**Kick-off: robotic lawn mower for small gardens**

Owners of lawns up to 500 m² want short grass without weekly work. We need a robotic mower that cuts, returns to its dock and starts again unattended. We plan 30,000 a year at a shop price near €500, so factory cost must stay under €170.

**Performance**
- Cutting width is 180 mm. In a 12-hour day, charging included, the mower sweeps at least twice the lawn's area.
- It runs 1.8 hours on a charge, from an 18 V supply at a mean draw of 24 W.
- Cutting height covers at least 25 to 55 mm. The owner sets it without tools and reads it at a glance.
- It climbs 30% and crosses 15%.

**Size and mass**
- At most 550 mm long and 430 mm wide, to pass between beds, and 300 mm high, to run under benches.
- At most 10 kg, since owners carry it.

**Abuse and environment**
- It stays outdoors all season in sun and rain, to IP24.
- The nose takes a rearward push of 200 N.
- The emergency stop takes a press of 200 N, and any control that can be twisted takes 4 N m.

**Safety**
- IEC 60335-2-107 applies. The blades stop within 2 seconds of an emergency stop or of the mower being lifted. The mower must notice obstacles, lifting and tilting.

**What it must work with**
- Our existing boundary wire marks the edge of the lawn.
- Our existing dock has two live tongues, 26 mm to each side of the centreline and centred 110 mm above the ground. It gives 1.5 A at up to 21 V. The mower drives in nose first and will not arrive perfectly straight.

Processes and suppliers are open. Please bring a layout with the drive, cutter and safety functions worked through, and say which targets still need tests.

# The design

**What a day's mowing asks for**

At 0.35 m/s a 180 mm cut sweeps 0.18 × 0.35 × 3600 = 227 m² an hour. A 2.5 Ah pack needs about 2.5 / 1.5 = 1.7 hours at the dock. Three runs of 1.8 hours fit in 12 hours and sweep about 1,220 m², against the 1,000 m² asked. Five 18650 cells give 18 V and 45 Wh, and 45 / 24 = 1.88 hours.

I design for a mower of 8.6 kg. On a 30% slope gravity pulls with 24 N. Rolling resistance on grass, taken as a tenth of the weight, adds 8 N.

**Two driven wheels, not four**

The drive wheels go at the rear, where the weight moves on a climb. Steering comes from their speed difference, and two casters carry the nose. Four driven wheels would grip better, but each gearmotor weighs 0.69 kg. Two more would bring the mower to 10 kg, with no margin, and add the cost of two drives.

With wheels of 102 mm radius, the climb needs 32 × 0.102 / 2 = 1.6 N m a wheel. The bought planetary gearmotor gives 2.5 N m rated and 4.5 N m peak at 33 rpm, which is 0.35 m/s. At peak both wheels push with 2 × 4.5 / 0.102 = 88 N, and I use that as the load on the guard. The casters have still to be worked out under it.

The gearmotors lie end to end across the deck. Each reaches 115 mm inward from a seat 137 mm off centre, which leaves 44 mm between them. The wheels are glass-filled polypropylene with two staggered rows of 24 lugs, 8.5 mm high. The battery sits behind the axle and the cutter ahead of it. A steel bar of 40 × 130 × 12 mm, 0.49 kg, sits 212 mm ahead of the axle to hold the nose down.

**Blades that fold away**

A rigid bar blade would meet a stone with the energy of the whole rotor. I use three razor blades of 35 × 18 × 0.9 mm, pivoted at a radius of 62.5 mm on a 144 mm disc. Their tips run at 90 mm. A blade weighs 3.7 g and carries about 1 J at 3,100 rpm. It pulls on its pivot with 0.0037 × 325² × 0.0725 = 28 N.

The motor drives the disc directly. Even if the whole 24 W went into cutting, that would be 24 / 325 = 0.07 N m, and the motor is rated at 0.15. Blades are C45 strip, stamped, hardened and ground. The disc is glass-filled nylon, and a die-cast aluminium adaptor joins it to the spindle.

The polypropylene guard stands 5 mm outside the tips and reaches 4 mm below the blades at the sides and rear. It is open ahead, so that grass arrives upright, and the comb in the nose protects that side.

**Cutting height in less than one turn**

A motorised lift would cost a fourth motor. A dial with an ordinary 8 mm pitch would need 30 / 8 = 3.75 turns for the range asked, and no simple scale could show the height. I use six starts with a lead of 48 mm, so 300° gives 40 mm, from 20 to 60.

The cutter motor sits inside the inner threaded sleeve, which saves height. Two keys stop that sleeve from turning while the dial turns the outer one. At a mean thread radius of 41 mm the thread climbs at 10.5°. With its sloping flanks it holds itself above a friction coefficient of about 0.16. Acetal on filled nylon can lie near that, so the dial's O-ring adds drag.

The cost aim also settles the outer sleeve's form. A full internal thread needs an unscrewing core. Three lugs under open windows do the same work in a mould that opens straight. The inner sleeve's thread is broken at the parting lines, so two jaws can form it.

**Feeling a bump, a lift and a hand**

Motor current cannot tell a soft bump from a slope that already takes 1.6 of 2.5 N m. The shell therefore floats on four rubber buffers of 8.5 N/mm. The rated push of 2 × 2.5 / 0.102 = 49 N moves it 49 / 34 = 1.4 mm, which two magnets over Hall sensors report. After 4 mm, at 136 N, the buffers' plates meet collars. The shell stands 5 mm off the console, so the console takes no blow. Two ultrasonic sensors look ahead.

Each caster drops 12 mm when the mower is lifted, and a magnet on its stem shows it. Nothing grips the stem: its seal rides with it and leaves the deck as it drops. The main board is also to carry a tilt sensor, which is not drawn yet.

The stop bar is 114 mm wide and opens a normally closed switch after 1.1 mm. At 4 mm it lands on the floor of its well, before the switch runs out of travel. The switch clears a latch that brakes all three motors without the controller.

**A dry tub under a loose shell**

Rain may enter the shell but not the deck. The deck is one tub of glass-filled polypropylene with 3.2 mm walls. The upper cover closes it over a 3 mm foam frame squeezed to 2 mm. O-rings seal the motors and a rubber wiper seals the moving sleeve.

Two funnels in the nose guide the dock's tongues to sprung phosphor bronze contacts. Each funnel narrows to 50 × 23 mm, which is meant to take up a crooked approach.

**How the pieces are made at 30,000 a year**

This volume carries moulds for nearly everything. Shell, front cover, upper cover, wheel covers, knob and stop bar are ASA for sunlight. Moulding asks for draft, even walls and few slides. Wheels part between their rows of lugs, and wheel covers part at the ledge of their hooks. Where cavity and core shut on each other the faces lean by 4°. Foam seals are die cut, rubber seals are pressed, and caster axles are bent from 7.94 mm rod.

Motors, bearings, buffers, pack, switches and standard screws are bought.

**Leads that move**

The cutter's lead leaves through a window in its sleeve, with slack for 40 mm of lift. The shell's leads pass the upper cover through 14 mm holes, which are wide enough for a plug and are closed by split grommets. Each charging lead has a loop that follows its contact.

**Building and opening it**

Casters, drives, height unit, ballast and most boards go into the deck. Shell and upper cover are joined as one lid, held above the deck while its leads are plugged in, then lowered and fixed by 12 screws from below. Knob, guard, disc, wheels and battery follow. Blades and battery can be changed from below without opening the tub.

**Check against the brief**

- *Area:* met by calculation, 1,220 m² a day. The 1,000 m² take 4.4 of the 5.4 hours. Turns and trips to the dock must fit in the other hour, which is to be measured.
- *Cutting width:* met, 180 mm.
- *Run time:* to be tested. A new pack gives 1.88 hours at 24 W by calculation, with only 4% spare, and an aged pack will fall short. It needs 3 Ah cells, which cost more: 54 / 24 = 2.25 hours, or 1.8 at 80% capacity. The latter is the bare target, so draw and ageing must be measured. Both sums take a full charge, which five cells reach at 21 V. The dock gives no more and the charging diode drops part of it, so an ideal-diode circuit must replace it. Charging takes 2 hours, which still fits three runs in the day.
- *Height:* range met, 20 to 60 mm on one scale against the 25 to 55 asked. Its ticks have no figures yet, so reading it at a glance is not met. The scale plate must carry the figures 20 to 60 at its five long ticks. Holding under vibration is to be tested.
- *Climb:* torque met, 1.6 of 2.5 N m. Grip on wet grass and load on the nose are to be tested.
- *Crossing 15%:* tipping met. Even a centre of gravity at the full 255 mm shifts only 38 mm, and the narrowest caster stance is 78 mm off centre. Side slip is to be tested.
- *Size and mass:* met as drawn, about 495 × 385 × 255 mm of 550 × 430 × 300, and 8.6 of 10 kg. Any wheel brakes must fit in the 1.4 kg left.
- *200 N on the nose:* to be tested. Buffers take 136 N and the collars the rest.
- *Stop and dial abuse:* to be tested.
- *IP24, outdoor life, IEC 60335-2-107, sensing of obstacles, lifting and tilting, and the 2-second stop:* to be tested. A lift by the tail alone leaves the casters up and relies on the tilt sensor. That must allow a 30% slope, or 17°, and so trips late. The stop on lifting is therefore not met at the tail: the rear needs a lift sensor of its own, whose place has to be worked out.
- *Dock and wire:* the throats span 6 to 56 mm off centre and 98 to 121 mm up, round the tongues' 26 and 110 mm. I still have to ask for the tongues' width and thickness. Docking, restarting unattended and wire pickup are to be tested.
- *Cost:* not costed. Every piece must be priced against the €170 before release. Two drives, a hand-set height and straight-opening thread moulds serve it.

Some weak spots remain. The shell's stroke is short because the gaps round the console are narrow. The guard may bend by about 3 of its 5 mm under 88 N, and the comb's foot by about 6 mm if it snags in reverse; both are estimates to be tested, and stay open. Either needs thicker walls or more ribs if it bends further than that. The knob's cap is a sticker that must be renewed after service.

I don't accept that the wheels have only electric braking, which gives no torque at standstill. With the current off each gearmotor must hold 24 × 0.102 / 2 = 1.2 N m, by a spring brake if its gears drag less, at some cost and mass.

The 3 Ah cells, the ideal diode, the scale's figures, the tilt sensor, the rear lift sensor and the wheels' hold at standstill are not in the model below yet. All six must be in place before release.

design.py (build123d, millimetres) builds the pieces and their assembly, and ends with product, the parts list, where each made piece names the folder of its shop programs. Its other words: bodies: what moves as one, the first standing still; joins: how the copies of a body hold; joints: a tree, each at 0 in the pose drawn; holds_by: the pair that keeps a setting, or hand, or load; lifted: off the floor for this move; stops: copies that meet at the end of a range; couples: gears, screws, belts and cables; followers: pushed along until they touch; rolls: how it runs on the floor; springs: their two ends; cables: drawn only; order: each copy with the way it comes from, and how far; show: about six seconds of the product at work; along: threaded on before the wire is fixed; yearly: how many are made in a year; spec: the ratings, loads, sizes and flows of such a product; drives: what moves each axis; tools: tool points with their payload. Part 1 of 4:

FILE: design.py
"""Robotic lawn mower for 500 m2: two driven rear wheels, two casters, a 180 mm razor disc set by a dial."""

import functools
import math
from itertools import accumulate

from build123d import *


def polar(radius, degrees, centre=(0, 0)):
    return (centre[0] + radius * math.cos(math.radians(degrees)), centre[1] + radius * math.sin(math.radians(degrees)))


def oblong(x0, x1, y0, y1, radius=0):
    return [(x0, y0, radius), (x1, y0, radius), (x1, y1, radius), (x0, y1, radius)]


def centred(length, width, radius=0, at=(0, 0)):
    return oblong(at[0] - length / 2, at[0] + length / 2, at[1] - width / 2, at[1] + width / 2, radius)


def paired(*points):
    """Each point on the right side and on the left."""
    return [(x, side * y) for x, y in points for side in SIDES]


# x is forward from the rear axle, y is the mower's left.
SIDES = (-1, 1)
WALL = 3.2
DRAFT, LEAST_DRAFT = 1, 0.6
SHUT_OFF = 4  # lean of the edges along which a mould's cavity and core shut on each other
COVE, THIN_COVE = WALL / 2, 1.2  # radius of the inside corners between walls, and between walls of 2.4
WHEEL_R = 102
AXLE_Z = WHEEL_R
DIAL_X = 135
BOSS_D, PILOT_D, CLEAR_D = 8, 3.2, 4.4  # for 4 mm tapping screws
SMALL_BOSS_D, SMALL_PILOT_D, SMALL_CLEAR_D = 6, 2.3, 3.2  # for 2.9 mm tapping screws
BOARD_T = 1.6
INSERT_HOLE, INSERT_L = 5.6, 8  # for M4 heat-set inserts, 6.3 over the knurl

# Shell. Each line runs round the left half, from the middle of the tail to the middle of the nose
HEM_Z = 22
TAIL_HEM_Z = 96
HULL = (
    [(x, y, HEM_Z) for x, y in ((-138, 0), (-136, 52), (-129, 98), (-117, 125), (-96, 140), (-30, 149), (40, 155), (110, 160), (170, 164), (232, 171), (269, 175), (291, 173), (307, 161), (321, 140), (338, 104), (352, 57), (357, 0))],
    [(-135, 0, 130), (-133, 51, 130), (-126, 96, 132), (-114, 122, 136), (-93, 135, 140), (-30, 141, 150), (40, 146, 156), (110, 150, 158), (170, 153, 148), (232, 163, 115), (267, 168, 93), (288, 168, 78), (305, 154, 70), (319, 132, 68), (336, 97, 68), (350, 53, 68), (354.5, 0, 68)],
    [(-133, 0, 150), (-131, 50, 150), (-123, 95, 152), (-111, 119, 155), (-91, 132, 158), (-30, 138, 166), (40, 144, 170), (110, 149, 171), (170, 152, 159), (232, 157, 127), (266, 159, 109), (287, 158, 97), (304, 147, 88), (318, 127, 86), (335, 93, 86), (349, 51, 86), (353.5, 0, 86)],
    [(-108, 0, 230), (-106, 46, 228), (-100, 82, 224), (-92, 103, 223), (-78, 116, 224), (-30, 123, 227), (40, 132, 226), (110, 143, 211), (170, 147, 190), (230, 142, 168), (264, 137, 159), (284, 132, 154), (301, 122, 150), (315, 107, 145), (332, 81, 137), (346, 44, 133), (350, 0, 133)],
    [(-94, 0, 252), (-92, 41, 250), (-87, 74, 246), (-80, 92, 244), (-70, 104, 245), (-28, 110, 248), (40, 117, 247), (108, 125, 231), (167, 128, 210), (226, 125, 189), (259, 121, 181), (277, 117, 176), (292, 109, 172), (304, 96, 167), (319, 73, 159), (331, 40, 156), (335, 0, 156)],
)
SKIRT = (
    [(x, y, 12) for x, y in ((-106, 0), (-112, 60), (-119, 120), (-119, 152), (-111, 172), (-90, 180), (-30, 184), (50, 187), (130, 187), (190, 185), (236, 181), (266, 176), (286, 165), (297, 135), (300, 70), (300, 0))],
    [(x, y, 250) for x, y in ((-86, 0), (-90, 55), (-94, 108), (-93, 136), (-87, 152), (-72, 160), (-22, 165), (50, 169), (130, 170), (190, 169), (234, 165), (262, 160), (279, 149), (288, 122), (292, 63), (292, 0))],
)
# Wheel arch flare, as side outlines (x, z, radius) from the outside inward, each on a plane leaning in by FLARE_LEAN
FLARE_LEAN = 0.1
FLARE = (
    (216, [(-150, 0, 0), (-150, 208, 0), (-10, 210.5, 500), (65, 200, 24), (106, 99, 24), (190, 85, 500), (320, 61, 0), (320, 0, 0)]),
    (177, [(-150, 0, 0), (-150, 217, 0), (-10, 221, 500), (102, 210.5, 24), (120, 104, 24), (190, 90, 500), (320, 65, 0), (320, 0, 0)]),
    (162, [(-150, 0, 0), (-150, 218, 0), (5, 224, 500), (126, 209, 44), (134, 103, 16), (190, 92, 500), (320, 67, 0), (320, 0, 0)]),
)
CROWN = 0.0011  # the top falls by this times y squared
CROWN_STEP = 45
ROOF = (-150, (223, 235, 243.5, 247, 247, 245, 240.5, 232, 219, 201, 177, 149, 117))  # first x, heights
SHOULDER = (120, (234, 218, 200, 182, 163, 140, 115))
SWAGE, SWAGE_W = ((133, -1), (141, 4.5), (138, 3.8), (133, 1.2), (118, -3)), 27  # a step along the shoulder's edge: y and height at each of the shoulder's first five heights
RECESS_FLOOR = (75, (244, 239, 229, 215, 196.5, 172, 144))
BONNET_FOOT = [(100, 0, 228), (104, 70, 226), (118, 106, 222), (146, 108, 212), (189, 98, 197), (240, 87, 179), (290, 76, 160), (320, 71, 148), (335, 60, 142), (343, 32, 141), (346, 0, 141)]
BONNET_RIDGE = [(112, 0, 246), (114, 58, 244), (121, 86, 235), (140, 91, 228), (175, 89, 221), (219, 85, 207), (260, 76, 191), (276, 70, 184), (285, 59, 181), (293, 32, 180), (296, 0, 179)]
RECESS_FOOT = [(110, 0, 240), (114, 36, 238), (130, 64, 232), (150, 73, 227), (175, 74, 220), (220, 71, 205), (254, 67, 192), (268, 57, 186), (275, 34, 185), (278, 0, 185)]
RECESS_EDGE = [(104, 0, 245), (109, 39, 243), (127, 69, 236), (150, 79, 229), (176, 82, 221), (220, 80, 208), (259, 73, 192), (280, 60, 184), (290, 34, 181), (293, 0, 181)]
BLENDS = {  # radius, and the middle of each edge on the left half
    "bonnet ridge": (6, (190, 88, 217)), "recess foot": (6, (220, 71, 205)), "bonnet foot": (6, (249, 85, 177)), "flare": (3, (100, 177, 158)), "roof": (5, (-40, 121, 230)),
    "shoulder": (4.5, (344, 52, 133), (292, 130, 148), (194, 143, 184)), "collar foot": (3, (217, 0, 212)),
}  # fmt: skip
RIDGES = ("bonnet ridge", "flare", "shoulder")
EYE_X, EYE_Y, EYE_Z = 136, 119, 209
EYE_HOOD_R, EYE_SCOOP_R, EYE_HOLE_D = 19.5, 16.5, 24
SHELL_STROKE, SHELL_GAP = 4, 5  # the shell floats so far each way until its stops meet, and stands so far off the console and the scale
SCALE_R = 65.5
COLLAR_Z, COLLAR_R, COLLAR_BORE_R, COLLAR_SLOPE = 238.5, 73, SCALE_R + SHELL_GAP, 0.35
WINDOW = [(-83.5, 67.5, 19.5), (20, 74.5, 300), (118, 70.5, 0)]  # the left half: x, y, corner radius
ARCH_Y = 141
ARCH = [(-170, 0, 0), (-170, 148, 0), (-92, 158, 0), (-84, 207, 24), (-10, 212, 500), (83, 202, 28), (114, 96, 90), (99, 55, 80), (82, 31, 5), (94, 0, 0)]
NOSE_OPENING = [(118, 0, 0), (107, 62, 200), (90, 133, 24)]  # the left half: y, z, corner radius
SEAM = 0.4
RAIN_X, RAIN_Z, RAIN_TILT = 287, 183.2, 15
RAIN_PLATE = [(-5.5, 13, 1.5), (5.5, 9, 1.5)]
RAIN_PINS, RAIN_PIN_L, RAIN_PIN_Z = paired((0, 3)), 12, RAIN_Z - 10.8

# Front cover
PORT_THROAT_X, PORT_MOUTH_X, PORT_SWEEP, PORT_WALL, PORT_LAND = 329, 360, 0.16, 2.4, 1.2
PORT_THROAT = [(6, 98, 3), (56, 98, 6), (56, 121, 6), (6, 121, 3)]  # y, z, corner radius
PORT_MOUTH = [(2.2, 83, 3), (104, 84, 26), (94, 132, 16), (2.2, 131, 3)]
SLOT_COUNT, SLOT_PITCH, SLOT_W, SLOT_TOP, SLOT_OPEN, SLOT_DEPTH = 11, 19.7, 6.6, 57, 35, 10
SLOT_WALL, SLOT_BACK_WALL, SLOT_COVE = 1.8, 2, 1
NOSE_X, NOSE_CURVE = 356, 0.0017  # the nose falls back by this times y squared
LAP_Y, LAP_TOP, LAP_LEAN = 105, 71, 6.4  # the cover slides up into the shell along the laps, which lean by so many degrees
FRONT_TABS, FRONT_TAB_Z = paired((316, 24), (316, 62)), 131.4
FRONT_EARS, FRONT_EAR_Z, FRONT_EAR_T, FRONT_EAR_HOLE = paired((321.5, 108.5)), 75, 2.6, 3.4
FRONT_EAR_BACK, FRONT_EAR_SPAN, FRONT_EAR_PILOT = 316.5, (88, 114), 19

# Rear wheel, along its own axis from the middle of the tread
WHEEL_Y, TREAD_R, TREAD_W, WHEEL_TURN = 168, 93.5, 44, -2
LUGS, LUG_ROOT, LUG_TIP = 24, 5.6, 2.8
WHEEL_COVER_R, WHEEL_COVER_WALL, HUB_CAP_R, HUB_CAP_Z = 80, 2.4, 24, 24.5
SPOKES, SPOKE, SPOKE_CHAMFER = 5, [(38, -9, 8), (80, -17, 0), (80, 17, 0), (38, 9, 8)], 1.5
SPOKE_WEB, SPOKE_WEB_Z = [(18, -4), (44, -7.5), (44, 7.5), (18, 4)], 18
HUB_R, HUB_IN, HUB_OUT, WHEEL_RIBS = 10.6, -16, 9.3, 12
SHAFT_D, SHAFT_FLATS = 14, 12
WEB_T, HOOKS, HOOK_W, HOOK_BARB, HOOK_SLIT_TOP, HOOK_SLIT_W = 3.8, 6, 12, 0.8, 14, 1.8

# Controls
CONSOLE_Z, PANEL_Z, CHANNEL_Z, CHANNEL_R, CHANNEL_SLOPE = 240, 244.5, 228, 74.5, 37  # the shell's collar floats over the channel
PANEL = [(-77.6, 62, 14), (51, 67.5, 20)]
KEYPAD = [(-24, 58, 2), (43, 58, 15)]
KEYS, KEY_SIZE = [(x, y) for x in (2, 18) for y in (-36, -12, 12, 36)], (10, 16)
LAMPS, LAMP_D = [(32.5, y) for y in range(-35, 36, 14)], 3
FILM_T, FILM_Z, KEY_WINDOW, LAMP_WINDOW = 0.125, PANEL_Z - 0.3, (KEY_SIZE[0] + 0.6, KEY_SIZE[1] + 0.6, 2.3), LAMP_D + 0.4
# The film lies on the keys, over a sunk field that is free of glue. A key clicks after 0.6 and under 5 N, of which the film takes 2.5
KEY_FIELD, KEY_FIELD_Z, KEY_GAP = oblong(-9, 28.5, -51, 51, 6), FILM_Z - 0.8, 0.25
KEY_MAT, KEY_SWITCH_H = oblong(-8.5, 39, -48, 48, 4), 5
KEY_BOARD_Z, KEY_BOARD, KEY_BOARD_SCREWS = 232, oblong(-20, 42, -57, 57, 5), paired((-13, 52), (33, 52))
STOP_X, STOP_L, STOP_W, STOP_CORNER, STOP_TOP, STOP_WALL = -46.5, 39, 114, 6.5, 255, 2.4
STOP_BAR = [(-STOP_L / 2, STOP_W / 2 - STOP_CORNER, 4.5), (STOP_CORNER - STOP_L / 2, STOP_W / 2, 4.5), (STOP_L / 2 - STOP_CORNER, STOP_W / 2, 4.5), (STOP_L / 2, STOP_W / 2 - STOP_CORNER, 4.5)]
# The switch opens after 1.1 of the bar's stroke. Pressed at its very end, the bar rocks on the far leg and its middle still goes 1.7
STOP_FLOOR, STOP_TRAVEL, STOP_LEGS, STOP_LEG_END, STOP_GUIDE_D = 238.5, 4, paired((0, 44)), 228, 14.4
STOP_SPRING_D, STOP_SPRING_WIRE, STOP_SEAT_Z = 11.2, 0.8, STOP_FLOOR + 2
SWITCH_Z, PLUNGER_H, PLUNGER_TRAVEL, PLUNGER_GAP = STOP_FLOOR + 0.65, 6, 4.5, 0.3
KNOB_R, KNOB_FOOT, KNOB_TOP, KNOB_WALL, KNOB_CAP_R, KNOB_CAP_T = 50, 236, 252, 2.4, 22.5, 1
SCALLOPS, SCALLOP_R, SCALLOP_AT, SCALLOP_FLOOR, SCALLOP_PHASE, SCALLOP_BLEND = 5, 20, 50, 240, 3, 1.5
SCALE_Z, SCALE_TICKS, SCALE_SWING, SCALE_RIM, SCALE_FACE_Z = 238.5, 9, 300, 1.8, 238.1
DIAL_DECK_Z, KNOB_STEM_R, KNOB_SCREWS, SCALE_SCREWS = 233, 15, paired((0, 7)), paired((6, 24))
KNOB_PIN, KNOB_PIN_D = (8, 0), 3  # clocks the knob on the height sleeve

# Deck and upper cover
TUB = oblong(-102, 284, -122, 122, 30)
REAR_FLOOR, FRONT_FLOOR, STEP_X, RIM_Z, RIM_W, SEAL_GAP = 64, 92, 36, 143, 8, 2
FLOOR_TOP, COVER_Z = FRONT_FLOOR + WALL, RIM_Z + SEAL_GAP
COVER_TOP, COVER_LEAN, COVER_KNEE_X, COVER_NOSE_Z = 186, 10, 186, 152
COVER_INSET, TONGUE_PLAY, COVER_HEADROOM = 3.1, 1, 9.5  # the headroom lies under the shell's shoulders
# The cover's bosses reach down into cups on the deck's rim, and are screwed from below
COVER_SCREWS = paired((-113, 66), (-60, 135), (60, 135), (148, 135), (216, 135), (297, 66))
CUP_D, CUP_BORE, CUP_HOLE, CUP_Z, CUP_FLOOR = 13.8, 9.8, 5.4, 129, 132
MOUNTS, MOUNT_WASHER_T, MOUNT_WASHER_SQUEEZE = paired((-50, 96), (160, 80)), 1.6, 0.3
# The shell's bushings are bonded buffer mounts, stud up, of 8.5 N a millimetre in shear. At a bump the four take 0.27 of the chassis' 0.42 J, at 136 N;
# the shell's own give and the stops take the rest, under 200 N. Lifted by its shell, the mower stretches them by 0.3, at 0.1 MPa
RUBBER_BUFFER_D = 15  # diameter
RUBBER_BUFFER_H = 15  # height over the plates, without studs
RUBBER_BUFFER_THREAD = 4  # thread, major diameter
RUBBER_BUFFER_PLATE = 1.5  # thickness of the plates
RUBBER_BUFFER_LOW_STUD = [10]  # stud below the lower plate, none in kind C
RUBBER_BUFFER_LOW_NUT = []  # depth of the tapped hole in the lower plate, none in kinds A and B
RUBBER_BUFFER_TOP_STUD = []  # stud above the upper plate, none in kinds B and C
RUBBER_BUFFER_TOP_NUT = [4]  # depth of the tapped hole in the upper plate, none in kind A
STUD_Z = COVER_TOP + RUBBER_BUFFER_H
BAY_X, BAY_TOP = -57, 136
PACK_PLUG_AT, PACK_PLUG, PACK_PLUG_H = (BAY_X, -20), centred(10, 16, 2), 7  # off the middle, so that the pack fits one way only
PACK_SOCKET_EARS, PACK_SOCKET_Z, PACK_SOCKET_TOP = paired((0, 16)), BAY_TOP + 9.2, BAY_TOP + 13
PACK_SOCKET_SCREWS = [(PACK_PLUG_AT[0] + x, PACK_PLUG_AT[1] + y) for x, y in PACK_SOCKET_EARS]
BAY, HATCH = centred(46, 114, 4, (BAY_X, 0)), centred(82, 134, 8, (BAY_X, 0))
DECK_SEAL, BATTERY_SEAL = (WALL - 6, WALL - 2, 3), (-6.5, -2, 3)  # outer and inner edge, from the tub and the bay inward; thickness
HATCH_SCREWS, HATCH_T, BATTERY_Z = [(BAY_X + side * 35, y) for side in SIDES for y in (-46, 0, 46)], 2.4, REAR_FLOOR + 0.8
ROCKER_AT, USB_AT, USB_BOARD_Z, USB_Z, USB_OPENING = (-60, -97), (-81, 81), 80, 85.5, centred(20, 12, 3)
USB_HOLES = [(-14, 7), (14, 7)]  # the board's y points astern
USB_SCREWS = [(USB_AT[0] - y, USB_AT[1] + x) for x, y in USB_HOLES]
ROCKER_SEAT_Z, ROCKER_Z = REAR_FLOOR + 1, REAR_FLOOR + 0.2  # its gasket is squeezed between the two
TAIL_WALL_X = TUB[0][0] + (RIM_Z - USB_Z) * math.tan(math.radians(DRAFT))
SEAT_Y, SEAT_BORE, SEAT_SCREWS, FLANGE_T = 137, 64.2, paired((-28.5, 28.5), (28.5, 28.5)), 8
SEAT_ROOT_Y = TUB[2][1] - 2.5
UNDER_GUARD_SCREWS = paired((6, 70))
BALLAST, BALLAST_X = (40, 130, 12), 212
BALLAST_SCREWS = paired((BALLAST_X, 74))
RIB_T, RIB_H, FRONT_RIBS, REAR_RIBS = 1.8, 4, (64, 115, 163, 208), (-20, 20)
CABLE_FORKS, GROMMETS, GROMMET_HOLE = paired((90, 106), (140, 106), (185, 106)), [*paired((32, 84)), (110, 80)], 14  # the hole passes a plug
VENT_AT, VENT_D = (80, -84), 8  # its membrane evens out the pressure, and lets the buzzer be heard

# Boards
POST_Z = 101  # top of the short bosses on the front floor
MAIN_X, MAIN_Z, MAIN_BOARD, MAIN_HOLES = 58, 141, centred(180, 68, 3), paired((-85.5, 29.5), (0, 29.5), (85.5, 29.5))
BOX_FLOOR, BOX_RIM, BOX_FEET, BOX_RESTS = -8, 9, paired((75, 70)), paired((53, 70), (89, 70))
BOUNDARY_X, BOUNDARY_Z, BOUNDARY_BOARD, BOUNDARY_HOLES = 259, 103, centred(30, 130, 3), paired((0, 42))
HALL_BOARD, HALL_HOLES, HALL_SENSOR_X = centred(36, 16, 2), [(-14, 0), (5, 0)], 14
LIFT_BOARDS, LIFT_BOARD_Z, BUMP_BOARDS, BUMP_BOARD_Z = paired((228, 98)), 131, paired((0, 95)), 175
# Each collision magnet stands on edge over its linear Hall sensor, where the upright field is nil however the shell bounces.
# A shift along its axis gives 0.45 mT a millimetre; the two axes lie square to each other, which tells the way of a bump.
# The axes cross ahead of the magnets, among the four bushings, where no push on the shell has its centre of turn
BUMP_MAGNETS, BUMP_MAGNET_Z, BUMP_MAGNET, BUMP_MAGNET_TURN = paired((HALL_SENSOR_X, BUMP_BOARDS[1][1])), 189, (8, 5), 45
USB_BOARD = centred(36, 28, 2)
# Sockets: family, ways, place on the board, turn. JST XH has a pitch of 2.5, JST VH of 3.96. Sockets of one kind have their supply on the same pins
MAIN_SOCKETS = {
    "battery": ("VH", 3, (68, 27), 0), "switch": ("VH", 2, (68, 8), 0), "charge": ("VH", 4, (56, -26), 0), "right wheel": ("XH", 8, (30, 28), 0), "stop": ("XH", 2, (11, 28), 0),
    "keypad": ("XH", 6, (-15, 28), 0), "left wheel": ("XH", 8, (-38, 28), 0), "usb": ("XH", 4, (-58, 28), 0), "rain": ("XH", 2, (-73, -28), 0),
    "right eye": ("XH", 4, (84, 16), 90), "right bump": ("XH", 3, (84, 2), 90), "right lift": ("XH", 3, (84, -11), 90), "boundary": ("XH", 5, (73, -28), 0),
    "left eye": ("XH", 4, (-84, 16), 90), "left bump": ("XH", 3, (-84, 2), 90), "left lift": ("XH", 3, (-84, -11), 90), "cutter": ("VH", 8, (-62, 2), 90),
}  # fmt: skip
KEY_SOCKET, HALL_SOCKET, BOUNDARY_SOCKET, USB_SOCKET = ("XH", 6, (-13, 0), 90), ("XH", 3, (-4.5, 0), 90), ("XH", 4, (-9, 0), 90), ("XH", 4, (0, -9.5), 0)
SOCKET_SIZES = {"XH": (2.5, 2.4, 5.8, 10), "VH": (3.96, 0, 8.6, 16)}  # pitch, extra length, width, height with the plug

# Casters
CASTERS, CASTER_R, CASTER_W, TRAIL, CASTER_OFFSET, DROP = paired((260, 98)), 35, 28, 20, 27, 12
ROD_D, ROD_BEND, ROD_CHAMFER, CRANK_Z, STEM_TOP = 7.94, 12, 0.5, 78, 141  # 5/16 in rod, which with its zinc still slides in a 608's bore
CLIP_T, CLIP_GROOVE_D, BEARING_FACE, AXLE_END = 0.9, 7, 11, 14.5  # DIN 6799 7; bearings 608
CLIP_ROOM = 0.25  # between each clip and its bearing: hub and bearings together scatter by 0.37 at worst
CAP_CROWN, SHIELD_CROWN = AXLE_END + 0.8, BEARING_FACE + CLIP_T + 0.9
CASTER_SCREWS, CASTER_WEB = [polar(22, angle) for angle in (30, 150, 270)], 1.5  # half the web's thickness
BUSH_D, BUSH_SEAT_D, BUSH_FLANGE_T, BUSH_BORE, THRUST_WASHER_T = 12, 11.92, 2, 8.1, 1.6
# Nothing grips the stem: the caster's 1.4 N drop it against 0.4 N of friction in the bush
BUSH_Z, BUSH_L, BLOCK_D, BLOCK_FLANGE_Z, BLOCK_TOP = 95, 20, 18, POST_Z, 119.5
STEM_SEAL_Z, STEM_SEAL_LIP_R, STEM_SEAL_LIP_Z = CRANK_Z + ROD_BEND, 11.4, FRONT_FLOOR + 0.25
BLOCK_FLANGE = [(14, 0, 12), (0, 27, 5), (-14, 0, 12), (0, -27, 5)]  # an oval, with a screw on each side of the stem: x, y, corner radius
BLOCK_FLANGE_T, BLOCK_COVE, BLOCK_EARS = 4.5, 2, paired((0, 16))
SLIDER_Z, SLIDER_H, SLIDER_FLOOR = BLOCK_TOP + DROP + CLIP_T, 5, 2

# Cutter and height unit at a cut of 40, about their own axis
CUT_Z, CUT_TRAVEL, CUT_R = 40, 20, 90
LEAD, STARTS, THREAD_DEPTH, THREAD_ROOT, THREAD_TIP, THREAD_PLAY = 48, 6, 2.5, 5, 2.2, 0.3
SLEEVE_R, SLEEVE_FOOT, SLEEVE_TOP, THREAD_FOOT, KEY_Z, KEY_W, KEY_R, LEAD_HOLE_Z = 40, 66, 196, 138, 124, 4, 47, 131
LEAD_WINDOW = (34, 11, 2)  # passes the motor's plug
MASTER_LUG = 0.8  # one lug is so much thicker, and one groove so much wider: the sleeves mate in one of six starts only
NUT_FOOT, NUT_RING_TOP, LUG_Z, LUG_SPAN, NUT_LEG_W, NUT_WALL = 159, 177, 168, 60, 33, 2.3
NUT_TOP, NUT_BORE_R = SLEEVE_TOP + CUT_TRAVEL + 3, SLEEVE_R + THREAD_DEPTH + 0.3
GUIDE_SCREWS, GUIDE_TOP = [polar(57, angle) for angle in range(30, 360, 60)], 157.5
MOTOR_SCREWS, GUARD_SCREWS = [polar(19, angle) for angle in range(45, 360, 90)], [polar(31.5, angle) for angle in (0, 120, 240)]
GUARD_R, GUARD_WALL, GUARD_ROOF, GUARD_HEM, GUARD_RIBS = CUT_R + 8, 3, SLEEVE_FOOT - 10, CUT_Z - 4, 16
GUARD_MOUTH = [(25, GUARD_HEM), (45, CUT_Z + 10, 8)]  # x, z: ahead of this the skirt is cut away, so that the grass meets the blades upright
CORD, GLAND, MOTOR_RING_D, LOCK_WASHER_T = 1.5, 1.2, 46, 1  # an O-ring of this cord is squeezed to the gland's depth
DISC_R, DISC_Z, DISC_SEAT_Z, DISC_SCREWS = 72, 41.5, 52, [polar(15, angle) for angle in (60, 180, 300)]
DISC_COVER_R, DISC_COVER_T, DISC_COVER_SCREWS = 33.5, 1.6, [polar(29.5, angle) for angle in (30, 150, 270)]
ADAPTOR_TOP, ADAPTOR_FLANGE_T, ADAPTOR_SEAT_Z, SPINDLE_D, SPINDLE_FLATS = 65, 7.5, 54, 8, 6.5
BLADE_L, BLADE_W, BLADE_T, BLADE_HOLE, BLADE_HEEL, BLADE_BEVEL = 35, 18, 0.9, 6.3, 8, 20
BLADE, BLADE_LAND = oblong(-BLADE_HEEL, BLADE_L - BLADE_HEEL, -BLADE_W / 2, BLADE_W / 2, 0.5), 0.05
BLADE_SCREW = (7, 6, 9.5, 2.4, 3, 2)  # length, shoulder, head and its height, socket and its depth
BLADE_RELIEF = (3.1, 1)  # diameter and length of the groove under the shoulder
PIVOT_R, PIVOT_ANGLES, PIVOT_SHOULDER = 62.5, (0, 120, 240), 1.5

# Charging contacts
CARRIER_BACK, CARRIER_FRONT, CARRIER_WALL, CARRIER_SCREWS = 296, PORT_THROAT_X - SHELL_GAP, 2.4, paired((104, 49))  # screws: z, y
POCKET = oblong(4, 58, 98, 121, 3)
CONTACT_X, CONTACT_Y, CONTACT_Z, CONTACT_SWING = 305, 26, 115.5, 12
CONTACT_T, CONTACT_W, CONTACT_DROP, CONTACT_TAIL, CONTACT_REACH, CONTACT_BEND = 0.5, 20, 5.5, 17, 14, 1.2
CONTACT_EAR, CONTACT_EAR_TOP, CONTACT_TAIL_W, CONTACT_LIP, CONTACT_LIP_ANGLE, CONTACT_HOLE = 4, 3.2, 4.8, 5, 35, 3.2
TAB_L, TAB_HOLE_X, TAB_HOLE_D = 6, 3.4 - CONTACT_TAIL, 1.4  # the tail is a quick-connect tab 4.8 x 0.5, DIN 46244
RECEPTACLE_REACH = 9
NOSE_GROMMETS = [(side * 10, 128) for side in SIDES]  # y, z
NOSE_WALL_X = TUB[1][0] - (RIM_Z - NOSE_GROMMETS[0][1]) * math.tan(math.radians(DRAFT))
COIL_WIRE, COIL_R, COIL_TURNS, COIL_PITCH, COIL_LEG = 0.8, 2.4, 5, 0.9, 11


def slope(degrees):
    return math.tan(math.radians(degrees))


def outline(corners, inset=0):
    """A flat face through corners (x, y) or (x, y, radius), moved inward by inset."""
    points = [Vector(c[0], c[1]) for c in corners]
    radii = [c[2] if len(c) > 2 else 0 for c in corners]
    if sum(a.cross(b).Z for a, b in zip(points, points[1:] + points[:1])) < 0:
        points, radii = points[::-1], radii[::-1]
    spans = []
    for before, here, after, radius in zip(points[-1:] + points, points, points[1:] + points[:1], radii):
        a, b = (here - before).normalized(), (after - here).normalized()
        turn = math.atan2(a.cross(b).Z, a.dot(b))
        here = here + Vector(-a.Y - b.Y, a.X + b.X) * (inset / (1 + a.dot(b)))
        radius = max(radius - math.copysign(1, turn) * inset, 0.3) if radius else 0
        reach, bulge = radius * abs(math.tan(turn / 2)), radius * (1 / math.cos(turn / 2) - 1)
        spans.append((here - a * reach, here + (b - a).normalized() * bulge if radius else None, here + b * reach))
    edges = []
    for (start, middle, end), following in zip(spans, spans[1:] + spans[:1]):
        edges += [Edge.make_three_point_arc(start, middle, end)] if middle is not None else []
        edges.append(Edge.make_line(end, following[0]))
    return Face(Wire(edges))


def both_halves(half):
    """Corners (x, y, radius) of a left half, completed with the right half."""
    return [*half, *((c[0], -c[1], *c[2:]) for c in half[::-1] if c[1])]


def prism(corners, start, end, draft=0, plane=Plane.XY, inset=0):
    """The outline at height start over the plane, drawn to height end and narrowing on the way by the draft."""
    base = plane.offset(start) * outline(corners, inset)
    if not draft:
        return Solid.extrude(base, plane.z_dir * (end - start))
    return Solid.make_loft([base.outer_wire(), (plane.offset(end) * outline(corners, inset + abs(end - start) * slope(draft))).outer_wire()], ruled=True)


def plan(corners, z=0, inset=0):
    """A level sketch at height z."""
    return Plane.XY.offset(z) * outline(corners, inset)


def section(corners):
    """A sketch of corners (radius, height) or (radius, height, corner radius), to revolve about z."""
    return Plane.XZ * outline(corners)


def ring(inner, outer, z0, z1, chamfer=0):
    """The section of a ring, with its outer edges broken."""
    if chamfer:
        return section([(inner, z0), (outer - chamfer, z0), (outer, z0 + chamfer), (outer, z1 - chamfer), (outer - chamfer, z1), (inner, z1)])
    return section(oblong(inner, outer, z0, z1))


def peg(at, d, start, end, draft=0, plane=Plane.XY):
    """A round peg, d across at height start and narrowing toward height end."""
    seat = Plane(plane.from_local_coords((*at, start)), plane.x_dir, plane.z_dir * math.copysign(1, end - start))
    length = abs(end - start)
    return Solid.make_cone(d / 2, d / 2 - length * slope(draft), length, seat) if draft else Solid.make_cylinder(d / 2, length, seat)


def pilots(points, face, depth, d=PILOT_D, plane=Plane.XY):
    """Cored holes from the face to a depth that is negative downward. The deeper ones taper."""
    return [peg(at, d, face, face + depth, LEAST_DRAFT if abs(depth) > 5 else 0, plane) for at in points]


def bosses(points, face, root, d=BOSS_D, plane=Plane.XY):
    """Drafted bosses, d across at their face."""
    return [peg(at, d, face, root, -DRAFT, plane) for at in points]


def level(shape, *heights):
    """The edges that lie level at one of the heights."""
    return [edge for edge in shape.edges() if any(all(abs((edge @ share).Z - z) < 0.001 for share in (0, 0.3, 0.7, 1)) for z in heights)]


def rounded(solid, radius, *heights):
    """The solid with its level edges at the heights rounded."""
    return solid.fillet(radius, level(solid, *heights))


def corners_of(shape, inside, least=50):
    """The edges at which two faces turn by least degrees or more, in an inside corner or else in an outside one."""
    met = {}
    for face in shape.faces():
        for edge in face.edges():
            met.setdefault(edge, []).append((face.normal_at(edge @ 0.5), edge % 0.5))
    pairs = {edge: sides for edge, sides in met.items() if len(sides) == 2}
    return [edge for edge, ((one, way), (other, _)) in pairs.items() if one.get_angle(other) >= least and (one.cross(way).dot(other) > 0) == inside]


def flatted(d, across, start, end, draft=0):
    """A round with two flats."""
    return peg((0, 0), d, start, end, draft) & prism(centred(across, 2 * d), start, end, draft)


def helical(profile, first, last, lead, at=(0, 0)):
    """The profile (radius, height at angle 0) carried along a right-hand helix from one angle to another."""
    count = max(round((last - first) / 12), 3)
    angles = [first + (last - first) * k / count for k in range(count + 1)]
    return Solid.make_loft([Wire.make_polygon([(*polar(r, a, at), z + lead * a / 360) for r, z in profile]) for a in angles])


def panelled(lines, inset, below, above):
    """A solid with a smooth panel between each two crease lines, moved inward by inset and closed flat at heights below and above."""
    lines, across = [[Vector(p) for p in line] for line in lines], Vector(0, 1, 0)
    steps = [0, *accumulate((b - a).length ** 0.85 for a, b in zip(lines[0], lines[0][1:]))]
    moved = []
    for i, line in enumerate(lines):
        ways = [across, *((c - b).normalized() + (b - a).normalized() for a, b, c in zip(line, line[1:], line[2:])), -across]
        normals = [[(lines[k + 1][j] - lines[k][j]).cross(way).normalized() for k in (max(i - 1, 0), min(i, len(lines) - 2))] for j, way in enumerate(ways)]
        moved.append([point - (m + n) * (inset / (1 + m.dot(n))) for point, (m, n) in zip(line, normals)])
    loops = []
    for line in ([Vector(p.X, p.Y, below) for p in moved[0]], *moved, [Vector(p.X, p.Y, above) for p in moved[-1]]):
        start, end = across * (line[1].Y / steps[1]), across * (-line[-2].Y / (steps[-1] - steps[-2]))
        left = Edge.make_spline(line, [start, end], parameters=steps, scale=False)
        right = Edge.make_spline([Vector(p.X, -p.Y, p.Z) for p in line[::-1]], [end, start], parameters=[steps[-1] - s for s in steps[::-1]], scale=False)
        loops.append(Wire([left, right]))
    return Solid.make_loft(loops, ruled=True)


def overrun(foot, edge, by):
    """Two crease lines, each moved away from the other by a share of their distance."""
    return [[tuple(Vector(a) + (Vector(a) - Vector(b)) * by) for a, b in zip(one, other)] for one, other in ((foot, edge), (edge, foot))]


def crowned(spine, inset, half=200):
    """All that lies under a crowned top, whose middle line has the spine's heights."""
    first, heights = spine
    sections = []
    for i, z in enumerate(heights):
        j, k = max(i - 1, 0), min(i + 1, len(heights) - 1)
        x, z = first + i * CROWN_STEP, z - inset * math.hypot(1, (heights[k] - heights[j]) / (CROWN_STEP * (k - j)))
        left, right = Vector(x, half, z - CROWN * half**2), Vector(x, -half, z - CROWN * half**2)
        corners = (right, Vector(x, -half, -20), Vector(x, half, -20), left)
        sections.append(Wire([Edge.make_bezier(left, (x, 0, z + CROWN * half**2), right), *(Edge.make_line(a, b) for a, b in zip(corners, corners[1:]))]))
    return Solid.make_loft(sections)


def flare(inset):
    sections = []
    for side, rows in ((1, FLARE), (-1, FLARE[::-1])):
        for y, corners in rows:
            plane = Plane((0, side * (y - 0.6 * inset), 0), (1, 0, 0), (0, -1, -side * FLARE_LEAN))
            sections.append((plane * outline([(x, z * math.hypot(1, FLARE_LEAN), r) for x, z, r in corners], inset)).outer_wire())
    return Solid.make_loft(sections, ruled=True)


def collar(inset, depth=40):
    radius = COLLAR_R - inset * (math.hypot(1, COLLAR_SLOPE) - COLLAR_SLOPE)
    return Solid.make_cone(radius + depth * COLLAR_SLOPE, radius, depth, Plane((DIAL_X, 0, COLLAR_Z - inset - depth)))


def eye_scoop(side, grow):
    """The trough that lets a sensor look out over the shoulder."""
    sections = []
    for x, radius in ((EYE_X - 6, EYE_SCOOP_R + grow), (EYE_X + 70, EYE_SCOOP_R + grow - 6)):
        centre = Vector(x, side * EYE_Y, EYE_Z)
        left, low, right = (centre + Vector(0, *polar(radius, angle)) for angle in (-12, -90, -168))
        corners = (right, right + Vector(0, -8.5, 40), left + Vector(0, 8.5, 40), left)
        sections.append(Wire([Edge.make_three_point_arc(left, low, right), *(Edge.make_line(a, b) for a, b in zip(corners, corners[1:]))]))
    return Solid.make_loft(sections, ruled=True)


def swage(side, inset):
    """A step that rises from the shoulder's outer edge, runs out toward the bonnet and fades toward the nose."""
    sections = []
    for i, (z, (foot, height)) in enumerate(zip(SHOULDER[1], SWAGE)):
        corners = [(foot - inset - 0.4 * rise, rise) for rise in (-5, height)] + [(foot - SWAGE_W, rise) for rise in (min(height, 0) - 1, -10)]
        sections.append(Wire.make_polygon([(SHOULDER[0] + i * CROWN_STEP, side * y, z - CROWN * y * y - 1.1 * inset + rise) for y, rise in corners]))
    return Solid.make_loft(sections)


def blended(form, *names, inset=0):
    """The form with the named edges rounded, on both sides. The inside of the wall follows the ridges with a radius that is less by the wall."""
    for radius, *points in (BLENDS[name] for name in names if not inset or (inset == WALL and name in RIDGES)):
        form = form.solid()
        middles = [Vector(x, side * y, z) for x, y, z in points for side in SIDES]
        form = form.fillet(max(radius - inset, COVE), [min(form.edges(), key=lambda edge: (edge @ 0.5 - middle).length) for middle in middles])
    return form


@functools.cache
def skin(inset):
    """The mower's outer form, or the same moved inward by inset. It runs on below the hem."""
    blend = functools.partial(blended, inset=inset)
    face_x = EYE_X + 0.6 - inset
    behind_eyes = prism([(-200, -30), (face_x + (EYE_Z + 30) * slope(DRAFT), -30), (face_x - 90 * slope(DRAFT), EYE_Z + 90), (-200, EYE_Z + 90)], -220, 220, plane=Plane.XZ)
    roof, bonnet = crowned(ROOF, inset), panelled(overrun(BONNET_FOOT, BONNET_RIDGE, 0.5), inset, 100, 280)
    recess = panelled(overrun(RECESS_FOOT, RECESS_EDGE, 0.9), -inset, 150, 280).cut(crowned(RECESS_FLOOR, inset, 150))
    hoods = [Solid.make_loft([Wire.make_circle(radius - inset, Plane((x, side * EYE_Y, EYE_Z), (0, 0, -1), (1, 0, 0))) for x, radius in ((EYE_X - 70, EYE_HOOD_R - 6), (EYE_X + 5, EYE_HOOD_R))], ruled=True) for side in SIDES]
    scoops = [eye_scoop(side, inset).cut(behind_eyes) for side in SIDES]
    with BuildPart() as form:
        add(roof & behind_eyes)
        add(blend(roof & bonnet, "bonnet ridge"))
        add(blend(recess, "recess foot"), mode=Mode.SUBTRACT)
        add(crowned(SHOULDER, inset, 190))
        add(scoops, mode=Mode.SUBTRACT)
        add(panelled(HULL, inset, 5, 290), mode=Mode.INTERSECT)
        add([hood & behind_eyes for hood in hoods])
        add(collar(inset))
        add(blend(panelled(SKIRT, inset, 8, 260) & flare(inset), "flare"))
    return blend(form.part, "roof", "shoulder", "bonnet foot", "collar foot").fuse(*(swage(side, inset).cut(scoop) for side, scoop in zip(SIDES, scoops)))


def hollowed(outer, inner):
    """The wall between two forms that both stand on the plane of the hem."""
    (outer_foot, *outside), (inner_foot, *inside) = (form.split(Plane.XY.offset(HEM_Z)).faces().sort_by(Axis.Z) for form in (outer, inner))
    return Solid(Shell([*outside, *inside, Face(outer_foot.outer_wire(), [inner_foot.outer_wire()])]))


def nose_opening(inset=0):
    return prism([*NOSE_OPENING, *((-y, z, r) for y, z, r in NOSE_OPENING[::-1])], 322, 420, plane=Plane.YZ, inset=inset)


def nose_laps(play=0):
    """Behind the front cover's lower corners the shell keeps the inner half of its wall, which takes a knock on the comb."""
    hull = panelled(HULL, WALL / 2 - play, 5, 290)
    return [hull & prism(oblong(300, 400, side * (LAP_Y - 3 * play), side * 130), 10, LAP_TOP + 3 * play) for side in SIDES]


def arch_opening(side):
    return prism(ARCH, -side * ARCH_Y, -side * 250, plane=Plane.XZ)


def eye_hole(side, reach=EYE_X + 2):
    return peg((side * EYE_Y, EYE_Z), EYE_HOLE_D, EYE_X - 8, reach, plane=Plane.YZ)


def under_tail():
    return prism(oblong(-200, 0, -200, 200), 0, TAIL_HEM_Z)


def window(z):
    """The console's window and the dial's bore, from height z up."""
    return prism(both_halves(WINDOW), z, 300).fuse(peg((DIAL_X, 0), 2 * COLLAR_BORE_R, z, 300))


def collar_ring():
    """The collar's rim, which also bridges the window behind the dial."""
    return Pos(DIAL_X, 0) * Solid.revolve(section([(COLLAR_BORE_R, COLLAR_Z), (COLLAR_R, COLLAR_Z), (COLLAR_R + 3 * COLLAR_SLOPE, COLLAR_Z - 3), (COLLAR_BORE_R, COLLAR_Z - 3)]), 360, Axis.Z)


def rain_hole():
    return prism([(RAIN_X + x, y, r) for x, y, r in both_halves(RAIN_PLATE)], RAIN_Z - 12, RAIN_Z + 12, inset=-0.1)


def magnet_places():
    """Under each collision magnet, with x along its axis."""
    return [Pos(x, y, BUMP_MAGNET_Z) * Rot(0, 0, -side * BUMP_MAGNET_TURN) for side, (x, y) in zip(SIDES, BUMP_MAGNETS)]


@functools.cache
def shell_bosses():
    """Posts under the roof for the rubber bushings, the front cover and the two collision magnets."""
    magnet_d, magnet_h = BUMP_MAGNET
    slot = centred(magnet_h + 0.2, magnet_d + 0.2, 0.5)
    with BuildPart() as posts:
        add(bosses(MOUNTS, STUD_Z, 250, 2 * INSERT_HOLE) + bosses(FRONT_TABS, FRONT_TAB_Z, 200))
        add([prism(centred(3 * SMALL_BOSS_D, SMALL_BOSS_D, 2.8, (x + SMALL_BOSS_D, y)), FRONT_EAR_Z, FRONT_TAB_Z, -LEAST_DRAFT) for x, y in FRONT_EARS])
        add([place * prism(slot, 0, 60, -LEAST_DRAFT, inset=-1.6) for place in magnet_places()])
        add(skin(WALL / 2), mode=Mode.INTERSECT)
        add([peg(at, INSERT_HOLE, STUD_Z, STUD_Z + INSERT_L) for at in MOUNTS] + pilots(MOUNTS[:2], STUD_Z, 29, 5.2) + pilots(MOUNTS[2:], STUD_Z, 19, 5.2), mode=Mode.SUBTRACT)
        add(pilots(FRONT_TABS[:2], FRONT_TAB_Z, 27) + pilots(FRONT_TABS[2:], FRONT_TAB_Z, 21) + pilots(FRONT_EARS, FRONT_EAR_Z, FRONT_EAR_PILOT, SMALL_PILOT_D), mode=Mode.SUBTRACT)
        add([place * room for place in magnet_places() for room in (prism(slot, 0, 6), prism(centred(magnet_h + 0.2, magnet_d - 1, 0.5), 6, 43, LEAST_DRAFT))], mode=Mode.SUBTRACT)
    return posts.part


def make_shell():
    with BuildPart() as shell:
        add(hollowed(skin(0), skin(WALL)))
        add([under_tail(), window(225), rain_hole()], mode=Mode.SUBTRACT)
        add([nose_opening().cut(*nose_laps()), *map(arch_opening, SIDES), *map(eye_hole, SIDES)], mode=Mode.SUBTRACT)
        add(collar_ring())
        add(shell_bosses())
    return shell.part


def port(side, grow=0):
    """A funnel that leads one of the dock's tongues in, or its wall. The opening ends in a short land, so that the throat has a blunt edge."""
    throat = [(Plane.YZ.offset(PORT_THROAT_X + x), PORT_THROAT, grow + x * slope(DRAFT)) for x in ((0,) if grow else (0, PORT_LAND))]
    mouth = Plane((PORT_MOUTH_X, 0, 0), (-side * PORT_SWEEP, 1, 0), (1, side * PORT_SWEEP, 0))
    return Solid.make_loft([(plane * outline([(side * y, z, r) for y, z, r in corners], -wider)).outer_wire() for plane, corners, wider in (*throat, (mouth, PORT_MOUTH, grow))], ruled=True)


def comb():
    """Each slot's middle and the back of its groove."""
    return [(y, NOSE_X - NOSE_CURVE * y * y - SLOT_DEPTH) for y in ((k - SLOT_COUNT // 2) * SLOT_PITCH for k in range(SLOT_COUNT))]


def slot_form(y, back, grow, cove):
    """A groove of the comb, or its wall, drawn forward from its rounded back."""
    form = prism(oblong(y - SLOT_W / 2, y + SLOT_W / 2, 0, SLOT_TOP, 1.5), back, back + 20, -DRAFT, Plane.YZ, -grow)
    return form.fillet(cove, form.faces().sort_by(Axis.X)[0].edges())


def over_hem():
    """All that lies over the feet of the comb's walls, which rise from the hem toward the back."""
    half, x, run = 150, NOSE_X - 2.5, Vector(-1, 0, slope(SHUT_OFF))
    fall = NOSE_CURVE * half**2
    edge = Edge.make_bezier((x - fall, -half, HEM_Z), (x + fall, 0, HEM_Z), (x - fall, half, HEM_Z))
    return Solid.extrude(Face.extrude(Pos(run * -20) * edge, run * 70), (0, 0, 150))


def front_tabs():
    """Four forked tabs for the screws."""
    with BuildPart() as tabs:
        add([prism(oblong(y - 5.5, y + 5.5, FRONT_TAB_Z - 2.6, FRONT_TAB_Z), x - 6, 356, -LEAST_DRAFT, Plane.YZ, 0.1) for x, y in FRONT_TABS])
        add([prism(oblong(x - 10, x + CLEAR_D / 2, y - CLEAR_D / 2, y + CLEAR_D / 2, 2), FRONT_TAB_Z - 4, FRONT_TAB_Z + 1) for x, y in FRONT_TABS], mode=Mode.SUBTRACT)
        add(panelled(HULL, WALL / 2, 5, 290), mode=Mode.INTERSECT)
    return tabs.part


def ear_section(side):
    """The section (y, z) of one of the front cover's ears, at its back."""
    return oblong(*(side * y for y in FRONT_EAR_SPAN), FRONT_EAR_Z - FRONT_EAR_T, FRONT_EAR_Z)


def ear_holes():
    return pilots(FRONT_EARS, FRONT_EAR_Z + 1, -FRONT_EAR_T - 2, FRONT_EAR_HOLE)


def front_ears():
    """Over each lap an ear reaches behind the shell's wall and is screwed to it. The two close the ring of the skirt, and hold the comb against a pull ahead."""
    with BuildPart() as ears:
        add([prism(ear_section(side), FRONT_EAR_BACK, NOSE_X, -LEAST_DRAFT, Plane.YZ, 0.08) for side in SIDES])
        add(panelled(HULL, WALL / 2, 5, 290), mode=Mode.INTERSECT)
        add(prism(oblong(300, 400, -130, 130), LAP_TOP, FRONT_EAR_Z + 1).cut(panelled(HULL, WALL + SEAM, 5, 290), nose_opening(SEAM)), mode=Mode.SUBTRACT)
        fillet(corners_of(ears.part, True), THIN_COVE)
        add(ear_holes(), mode=Mode.SUBTRACT)
    return ears.part


def front_openings():
    """Both funnels and the comb's grooves, whose backs are open at the foot."""
    gaps = [prism(oblong(y - SLOT_W / 2, y + SLOT_W / 2, 0, SLOT_OPEN, 1.8), back - SLOT_BACK_WALL, back + 2, -DRAFT, Plane.YZ, 0.3) for y, back in comb()]
    return [*map(port, SIDES), *(slot_form(y, back, 0, SLOT_COVE) for y, back in comb()), *gaps]


def make_front_cover():
    walls = [port(side, PORT_WALL) for side in SIDES] + [slot_form(y, back - SLOT_BACK_WALL, SLOT_WALL, SLOT_WALL) for y, back in comb()]
    with BuildPart() as hollow:
        add(panelled(HULL, WALL, 5, 286) & prism(oblong(300, 400, -200, 200), 15, 200))
        add(walls, mode=Mode.SUBTRACT)
        fillet([edge for edge in corners_of(hollow.part, False, 30) if (edge @ 0.5).X > 320 and 16 < (edge @ 0.5).Z < 131], SLOT_COVE)
    with BuildPart() as cover:
        add((panelled(HULL, 0, 5, 290) & nose_opening(SEAM)).split(Plane.XY.offset(HEM_Z)))
        add(over_hem(), mode=Mode.INTERSECT)
        add(hollow.part, mode=Mode.SUBTRACT)
        add(nose_laps(0.1), mode=Mode.SUBTRACT)
        add(front_tabs())
        add(front_ears())
        add(front_openings(), mode=Mode.SUBTRACT)
    return cover.part


def make_sensor_ring():
    """A rubber ring that holds an ultrasonic sensor in the shell and keeps the shell's ringing from it."""
    with BuildPart() as grommet:
        revolve(section([(10, -7), (11.4, -7), (12.6, -4), (12, -3.8), (12, 0), (15.2, 0), (15.2, 2, 1.2), (10, 2)]))
    return grommet.part


def rain_plate_form(inset):
    """Its top lies in the bonnet's step."""
    top = Plane((0, 0, 0), (1, 0, -slope(RAIN_TILT)), (slope(RAIN_TILT), 0, 1))
    return prism(both_halves(RAIN_PLATE), -7, 3, LEAST_DRAFT, inset=inset - 0.05).split(top.offset(-1.5 * inset), Keep.BOTTOM)


def make_rain_plate():
    with BuildPart() as plate:
        add(rain_plate_form(0))
        add([rain_plate_form(1.6), *pilots(RAIN_PINS, -4, 5, 2.6)], mode=Mode.SUBTRACT)
    return plate.part


def make_rear_wheel():
    half, bore = TREAD_W / 2, WHEEL_COVER_R + 0.2
    lug = [(TREAD_R - 2, -LUG_ROOT / 2, 0), (WHEEL_R, -LUG_TIP / 2, 0.8), (WHEEL_R, LUG_TIP / 2, 0.8), (TREAD_R - 2, LUG_ROOT / 2, 0)]
    with BuildPart() as wheel:
        hub = [(0, HUB_OUT), (0, HUB_IN), (HUB_R, HUB_IN), (HUB_R + 0.3, -WEB_T, 1)]
        channel = [(bore + 3.5, -WEB_T, 1.5), (bore + 4, half - 3.6, 1.5), (TREAD_R - 4.3, half - 3.6, 1.5), (TREAD_R - 3.6, -half)]
        tread = [(TREAD_R - 0.4, -half), (TREAD_R, 0), (TREAD_R - 0.4, half, 1.5), (bore + 0.9, half), (bore + 0.3, half - 0.8), (bore, 0, THIN_COVE)]
        revolve(section([*hub, *channel, *tread, (HUB_R + 0.2, 0, 1), (HUB_R, HUB_OUT)]))
        with PolarLocations(0, LUGS):
            add(prism(lug, 0, half - 1.6, LEAST_DRAFT))
        with PolarLocations(0, LUGS, 180 / LUGS):
            add(prism(lug, 0, 1.6 - half, LEAST_DRAFT))
        with PolarLocations(0, WHEEL_RIBS, 180 / WHEEL_RIBS + 90 / LUGS):  # clear of the hooks, and between the lugs
            add(prism(oblong(HUB_R - 1, TREAD_R - 2, -1.3, 1.3), half - 3, -14, LEAST_DRAFT).cut(peg((0, 0), 2 * bore + 4, -WEB_T / 2, half)))
        with PolarLocations(0, HOOKS):
            add(prism(oblong(bore - 4.6, bore + 1, -HOOK_W / 2 - 0.3, HOOK_W / 2 + 0.3), THIN_COVE, -WEB_T) & peg((0, 0), 2 * bore, THIN_COVE, -WEB_T), mode=Mode.SUBTRACT)  # slots for the cover's hooks
        add([flatted(SHAFT_D + 0.1, SHAFT_FLATS + 0.1, HUB_IN, HUB_OUT), peg((0, 0), SHAFT_D + 1.4, HUB_IN, HUB_IN + 1.5, 45)], mode=Mode.SUBTRACT)
    return wheel.part

def wheel_cover_form(inset):
    """The dished face with its five spokes, a low web from each to the hub, and a skirt that runs down to the hooks' tips."""
    face, r = TREAD_W / 2, WHEEL_COVER_R
    rim_r, cap_r = max(1, inset + 0.8), max(2, inset + THIN_COVE)
    dish = [(r - 5.5, face, rim_r), (r - 12.5, 8, 2), (HUB_CAP_R + 2.5, 17, 1.5), (HUB_CAP_R, HUB_CAP_Z, cap_r), (-10, HUB_CAP_Z), (-10, -20)]
    top = face - 1.8 - inset
    levels = [(top, SPOKE_CHAMFER), (top - SPOKE_CHAMFER, -SPOKE_CHAMFER * slope(24)), (3, (3 - top) * slope(24))]
    with BuildPart() as form:
        revolve(Plane.XZ * (outline([(r + 0.3, -20), (r - 0.15, face, rim_r), *dish], inset) & outline(oblong(0, 100, -WEB_T - 4, 50))).face())
        with PolarLocations(0, SPOKES, 90 - WHEEL_TURN):
            add(Solid.make_loft([plan(SPOKE, z, moved + 0.7 * inset).outer_wire() for z, moved in levels], ruled=True) & peg((0, 0), 2 * r - 7, 0, 30))
        if not inset:
            fillet([edge for edge in corners_of(form.part, True, 20) if (edge @ 0.5).Z < top - SPOKE_CHAMFER], THIN_COVE)
        with PolarLocations(0, SPOKES, 90 - WHEEL_TURN):
            add(prism(SPOKE_WEB, SPOKE_WEB_Z - inset, 8, -45, inset=0.45 * inset))
    return form.part


def hook_gaps():
    """What is cut from the cover's skirt between its hooks, with a slit beside each hook and a chamfer that clears the cove in the wheel."""
    r, foot, lean = WHEEL_COVER_R, -WEB_T - 4, slope(SHUT_OFF)
    root = HOOK_W / 2 + HOOK_SLIT_TOP * lean
    hook = [(HOOK_W / 2 + foot * lean, foot), (root, HOOK_SLIT_TOP)]
    slits = [(root + HOOK_SLIT_W + HOOK_SLIT_TOP * lean, 0), (root + HOOK_SLIT_W, HOOK_SLIT_TOP)]
    with BuildPart() as gaps:
        with PolarLocations(0, HOOKS):
            add(prism([*slits, *((-y, z) for y, z in slits[::-1])], 70, 90, plane=Plane.YZ))
        revolve(ring(r - 3.2, r + 2, foot, HOOK_SLIT_TOP), mode=Mode.INTERSECT)
        revolve(section([(r - 3.2, foot), (r + 2, foot), (r + 2, 3), (r - 1, 0), (r - 3.2, 0)]))
        with PolarLocations(0, HOOKS):
            add(prism([*hook, *((-y, z) for y, z in hook[::-1])], 70, 90, plane=Plane.YZ), mode=Mode.SUBTRACT)
    return gaps.solids()


def make_wheel_cover():
    """Its skirt stands on the wheel's web, and six hooks snap through it."""
    r, ledge, tip = WHEEL_COVER_R, -WEB_T - 0.05, -WEB_T - 4
    barb = r + 0.2 + HOOK_BARB
    with BuildPart() as cover:
        add(wheel_cover_form(0))
        revolve(section(oblong(r - 1, barb, tip, ledge)))
        revolve(section([(barb, ledge - 0.8), (r - 0.8, tip), (barb, tip)]), mode=Mode.SUBTRACT)
        add([wheel_cover_form(WHEEL_COVER_WALL), *hook_gaps()], mode=Mode.SUBTRACT)
    return cover.part


def stop_bar_form(inset):
    foot = STOP_FLOOR + STOP_TRAVEL
    levels = ((foot, inset - 0.1), (PANEL_Z + 0.5, inset), (STOP_TOP - 1.2 - inset, inset + 2.4), (STOP_TOP - inset, inset + 3.8))
    return Solid.make_loft([plan(both_halves(STOP_BAR), z, moved).outer_wire() for z, moved in levels], ruled=True)


def make_stop_bar():
    with BuildPart() as bar:
        add(stop_bar_form(0))
        add(stop_bar_form(STOP_WALL), mode=Mode.SUBTRACT)
        add([peg(at, BOSS_D - 0.2, STOP_LEG_END, STOP_TOP - 1, -LEAST_DRAFT) for at in STOP_LEGS])  # guide legs
        add(pilots(STOP_LEGS, STOP_LEG_END, STOP_TOP - STOP_WALL - STOP_LEG_END), mode=Mode.SUBTRACT)
        with PolarLocations(0, 2, angular_range=180):
            add(prism(centred(9, 1.4), SWITCH_Z + PLUNGER_H + PLUNGER_GAP, STOP_TOP - 1, -LEAST_DRAFT))  # the cross that presses the switch
    return bar.part


def make_stop_spring():
    """A coil spring, drawn as a tube at its fitted length."""
    with BuildPart() as spring:
        revolve(ring(STOP_SPRING_D / 2 - STOP_SPRING_WIRE, STOP_SPRING_D / 2, 0, STOP_TOP - STOP_WALL - STOP_SEAT_Z))
    return spring.part


def make_keypad_film():
    """One closed film, self-adhesive round the field of keys: it seals the panel, and the lamps shine through its print."""
    with BuildPart() as film:
        extrude(plan(both_halves(KEYPAD)), FILM_T)
    return film.part


def make_key_mat():
    """A translucent mat under the film: its keys work the switches, and its pips lead the lamps' light up. The board squeezes only its rim."""
    board, web = KEY_BOARD_Z + BOARD_T, PANEL_Z - WALL
    with BuildPart() as keys:
        extrude(plan(KEY_MAT, web), board - web - 0.2)
        extrude(plan(KEY_MAT, web - 1, 1.8), board - web, mode=Mode.SUBTRACT)
        add([prism(centred(*KEY_SIZE, 2, at), web, FILM_Z, 2) for at in KEYS])
        add([peg(at, LAMP_D, web, FILM_Z - 0.1, 2) for at in LAMPS])
        add([peg(at, 4, web, board + KEY_SWITCH_H + KEY_GAP, 2) for at in KEYS])
    return keys.part


def knob_form(inset):
    dome = [(KNOB_R + 0.4, KNOB_FOOT - 10), (KNOB_R - 0.2, KNOB_FOOT + 5, 5), (KNOB_R - 6.5, KNOB_TOP - 3, 5), (KNOB_CAP_R + 1, KNOB_TOP), (-10, KNOB_TOP), (-10, KNOB_FOOT - 10)]
    with BuildPart() as form:
        revolve(Plane.XZ * (outline(dome, inset) & outline(oblong(0, 100, KNOB_FOOT, 300))).face())
        with PolarLocations(SCALLOP_AT, SCALLOPS, SCALLOP_PHASE):
            add(Solid.revolve(section([(0, SCALLOP_FLOOR - inset), (SCALLOP_R - 1.5 + inset, SCALLOP_FLOOR - inset, 2 + inset), (SCALLOP_R + 1 + inset, KNOB_TOP + 3), (0, KNOB_TOP + 3)]), 360, Axis.Z), mode=Mode.SUBTRACT)
        if not inset:
            dome_edges = [edge for face in form.faces(Select.LAST) for edge in face.edges() if edge.geom_type == GeomType.BSPLINE or math.hypot((edge @ 0.5).X, (edge @ 0.5).Y) > KNOB_R - 3]
            fillet(dome_edges, SCALLOP_BLEND)
        elif inset == KNOB_WALL:
            fillet([edge for edge in corners_of(form.part, False, 20) if (edge @ 0.5).Z > KNOB_FOOT + 0.5], THIN_COVE)
    return form.part


def make_knob():
    seat, r = KNOB_TOP - KNOB_CAP_T, KNOB_STEM_R
    with BuildPart() as knob:
        add(knob_form(0))
        add(knob_form(KNOB_WALL), mode=Mode.SUBTRACT)
        revolve(section([(0, NUT_TOP), (r - 0.8, NUT_TOP), (r - 0.2, NUT_TOP + 0.6), (r + 0.1, seat - 2.2, THIN_COVE), (KNOB_CAP_R + 2, seat - 2.2), (KNOB_CAP_R + 2.2, seat), (0, seat)]))  # stem
        revolve(section([(0, NUT_TOP + 3), (r - 2.8, NUT_TOP + 3, THIN_COVE), (r - 2.5, seat - 0.5), (r - 2, seat), (KNOB_CAP_R + 0.1, seat), (KNOB_CAP_R + 0.2, KNOB_TOP + 1), (0, KNOB_TOP + 1)]), mode=Mode.SUBTRACT)
        add(pilots(KNOB_SCREWS, NUT_TOP, 3, CLEAR_D) + pilots([KNOB_PIN], NUT_TOP, 3, KNOB_PIN_D + 0.2), mode=Mode.SUBTRACT)
        extrude(plan(oblong(KNOB_R - 9, KNOB_R - 2, -0.8, 0.8), SCALLOP_FLOOR), -0.5, mode=Mode.SUBTRACT)  # the index that the scale is read by
    return knob.part


def make_knob_cap():
    """A self-adhesive disc that hides the knob's screws."""
    with BuildPart() as cap:
        with BuildSketch():
            Circle(KNOB_CAP_R)
        extrude(amount=KNOB_CAP_T)
    return cap.part
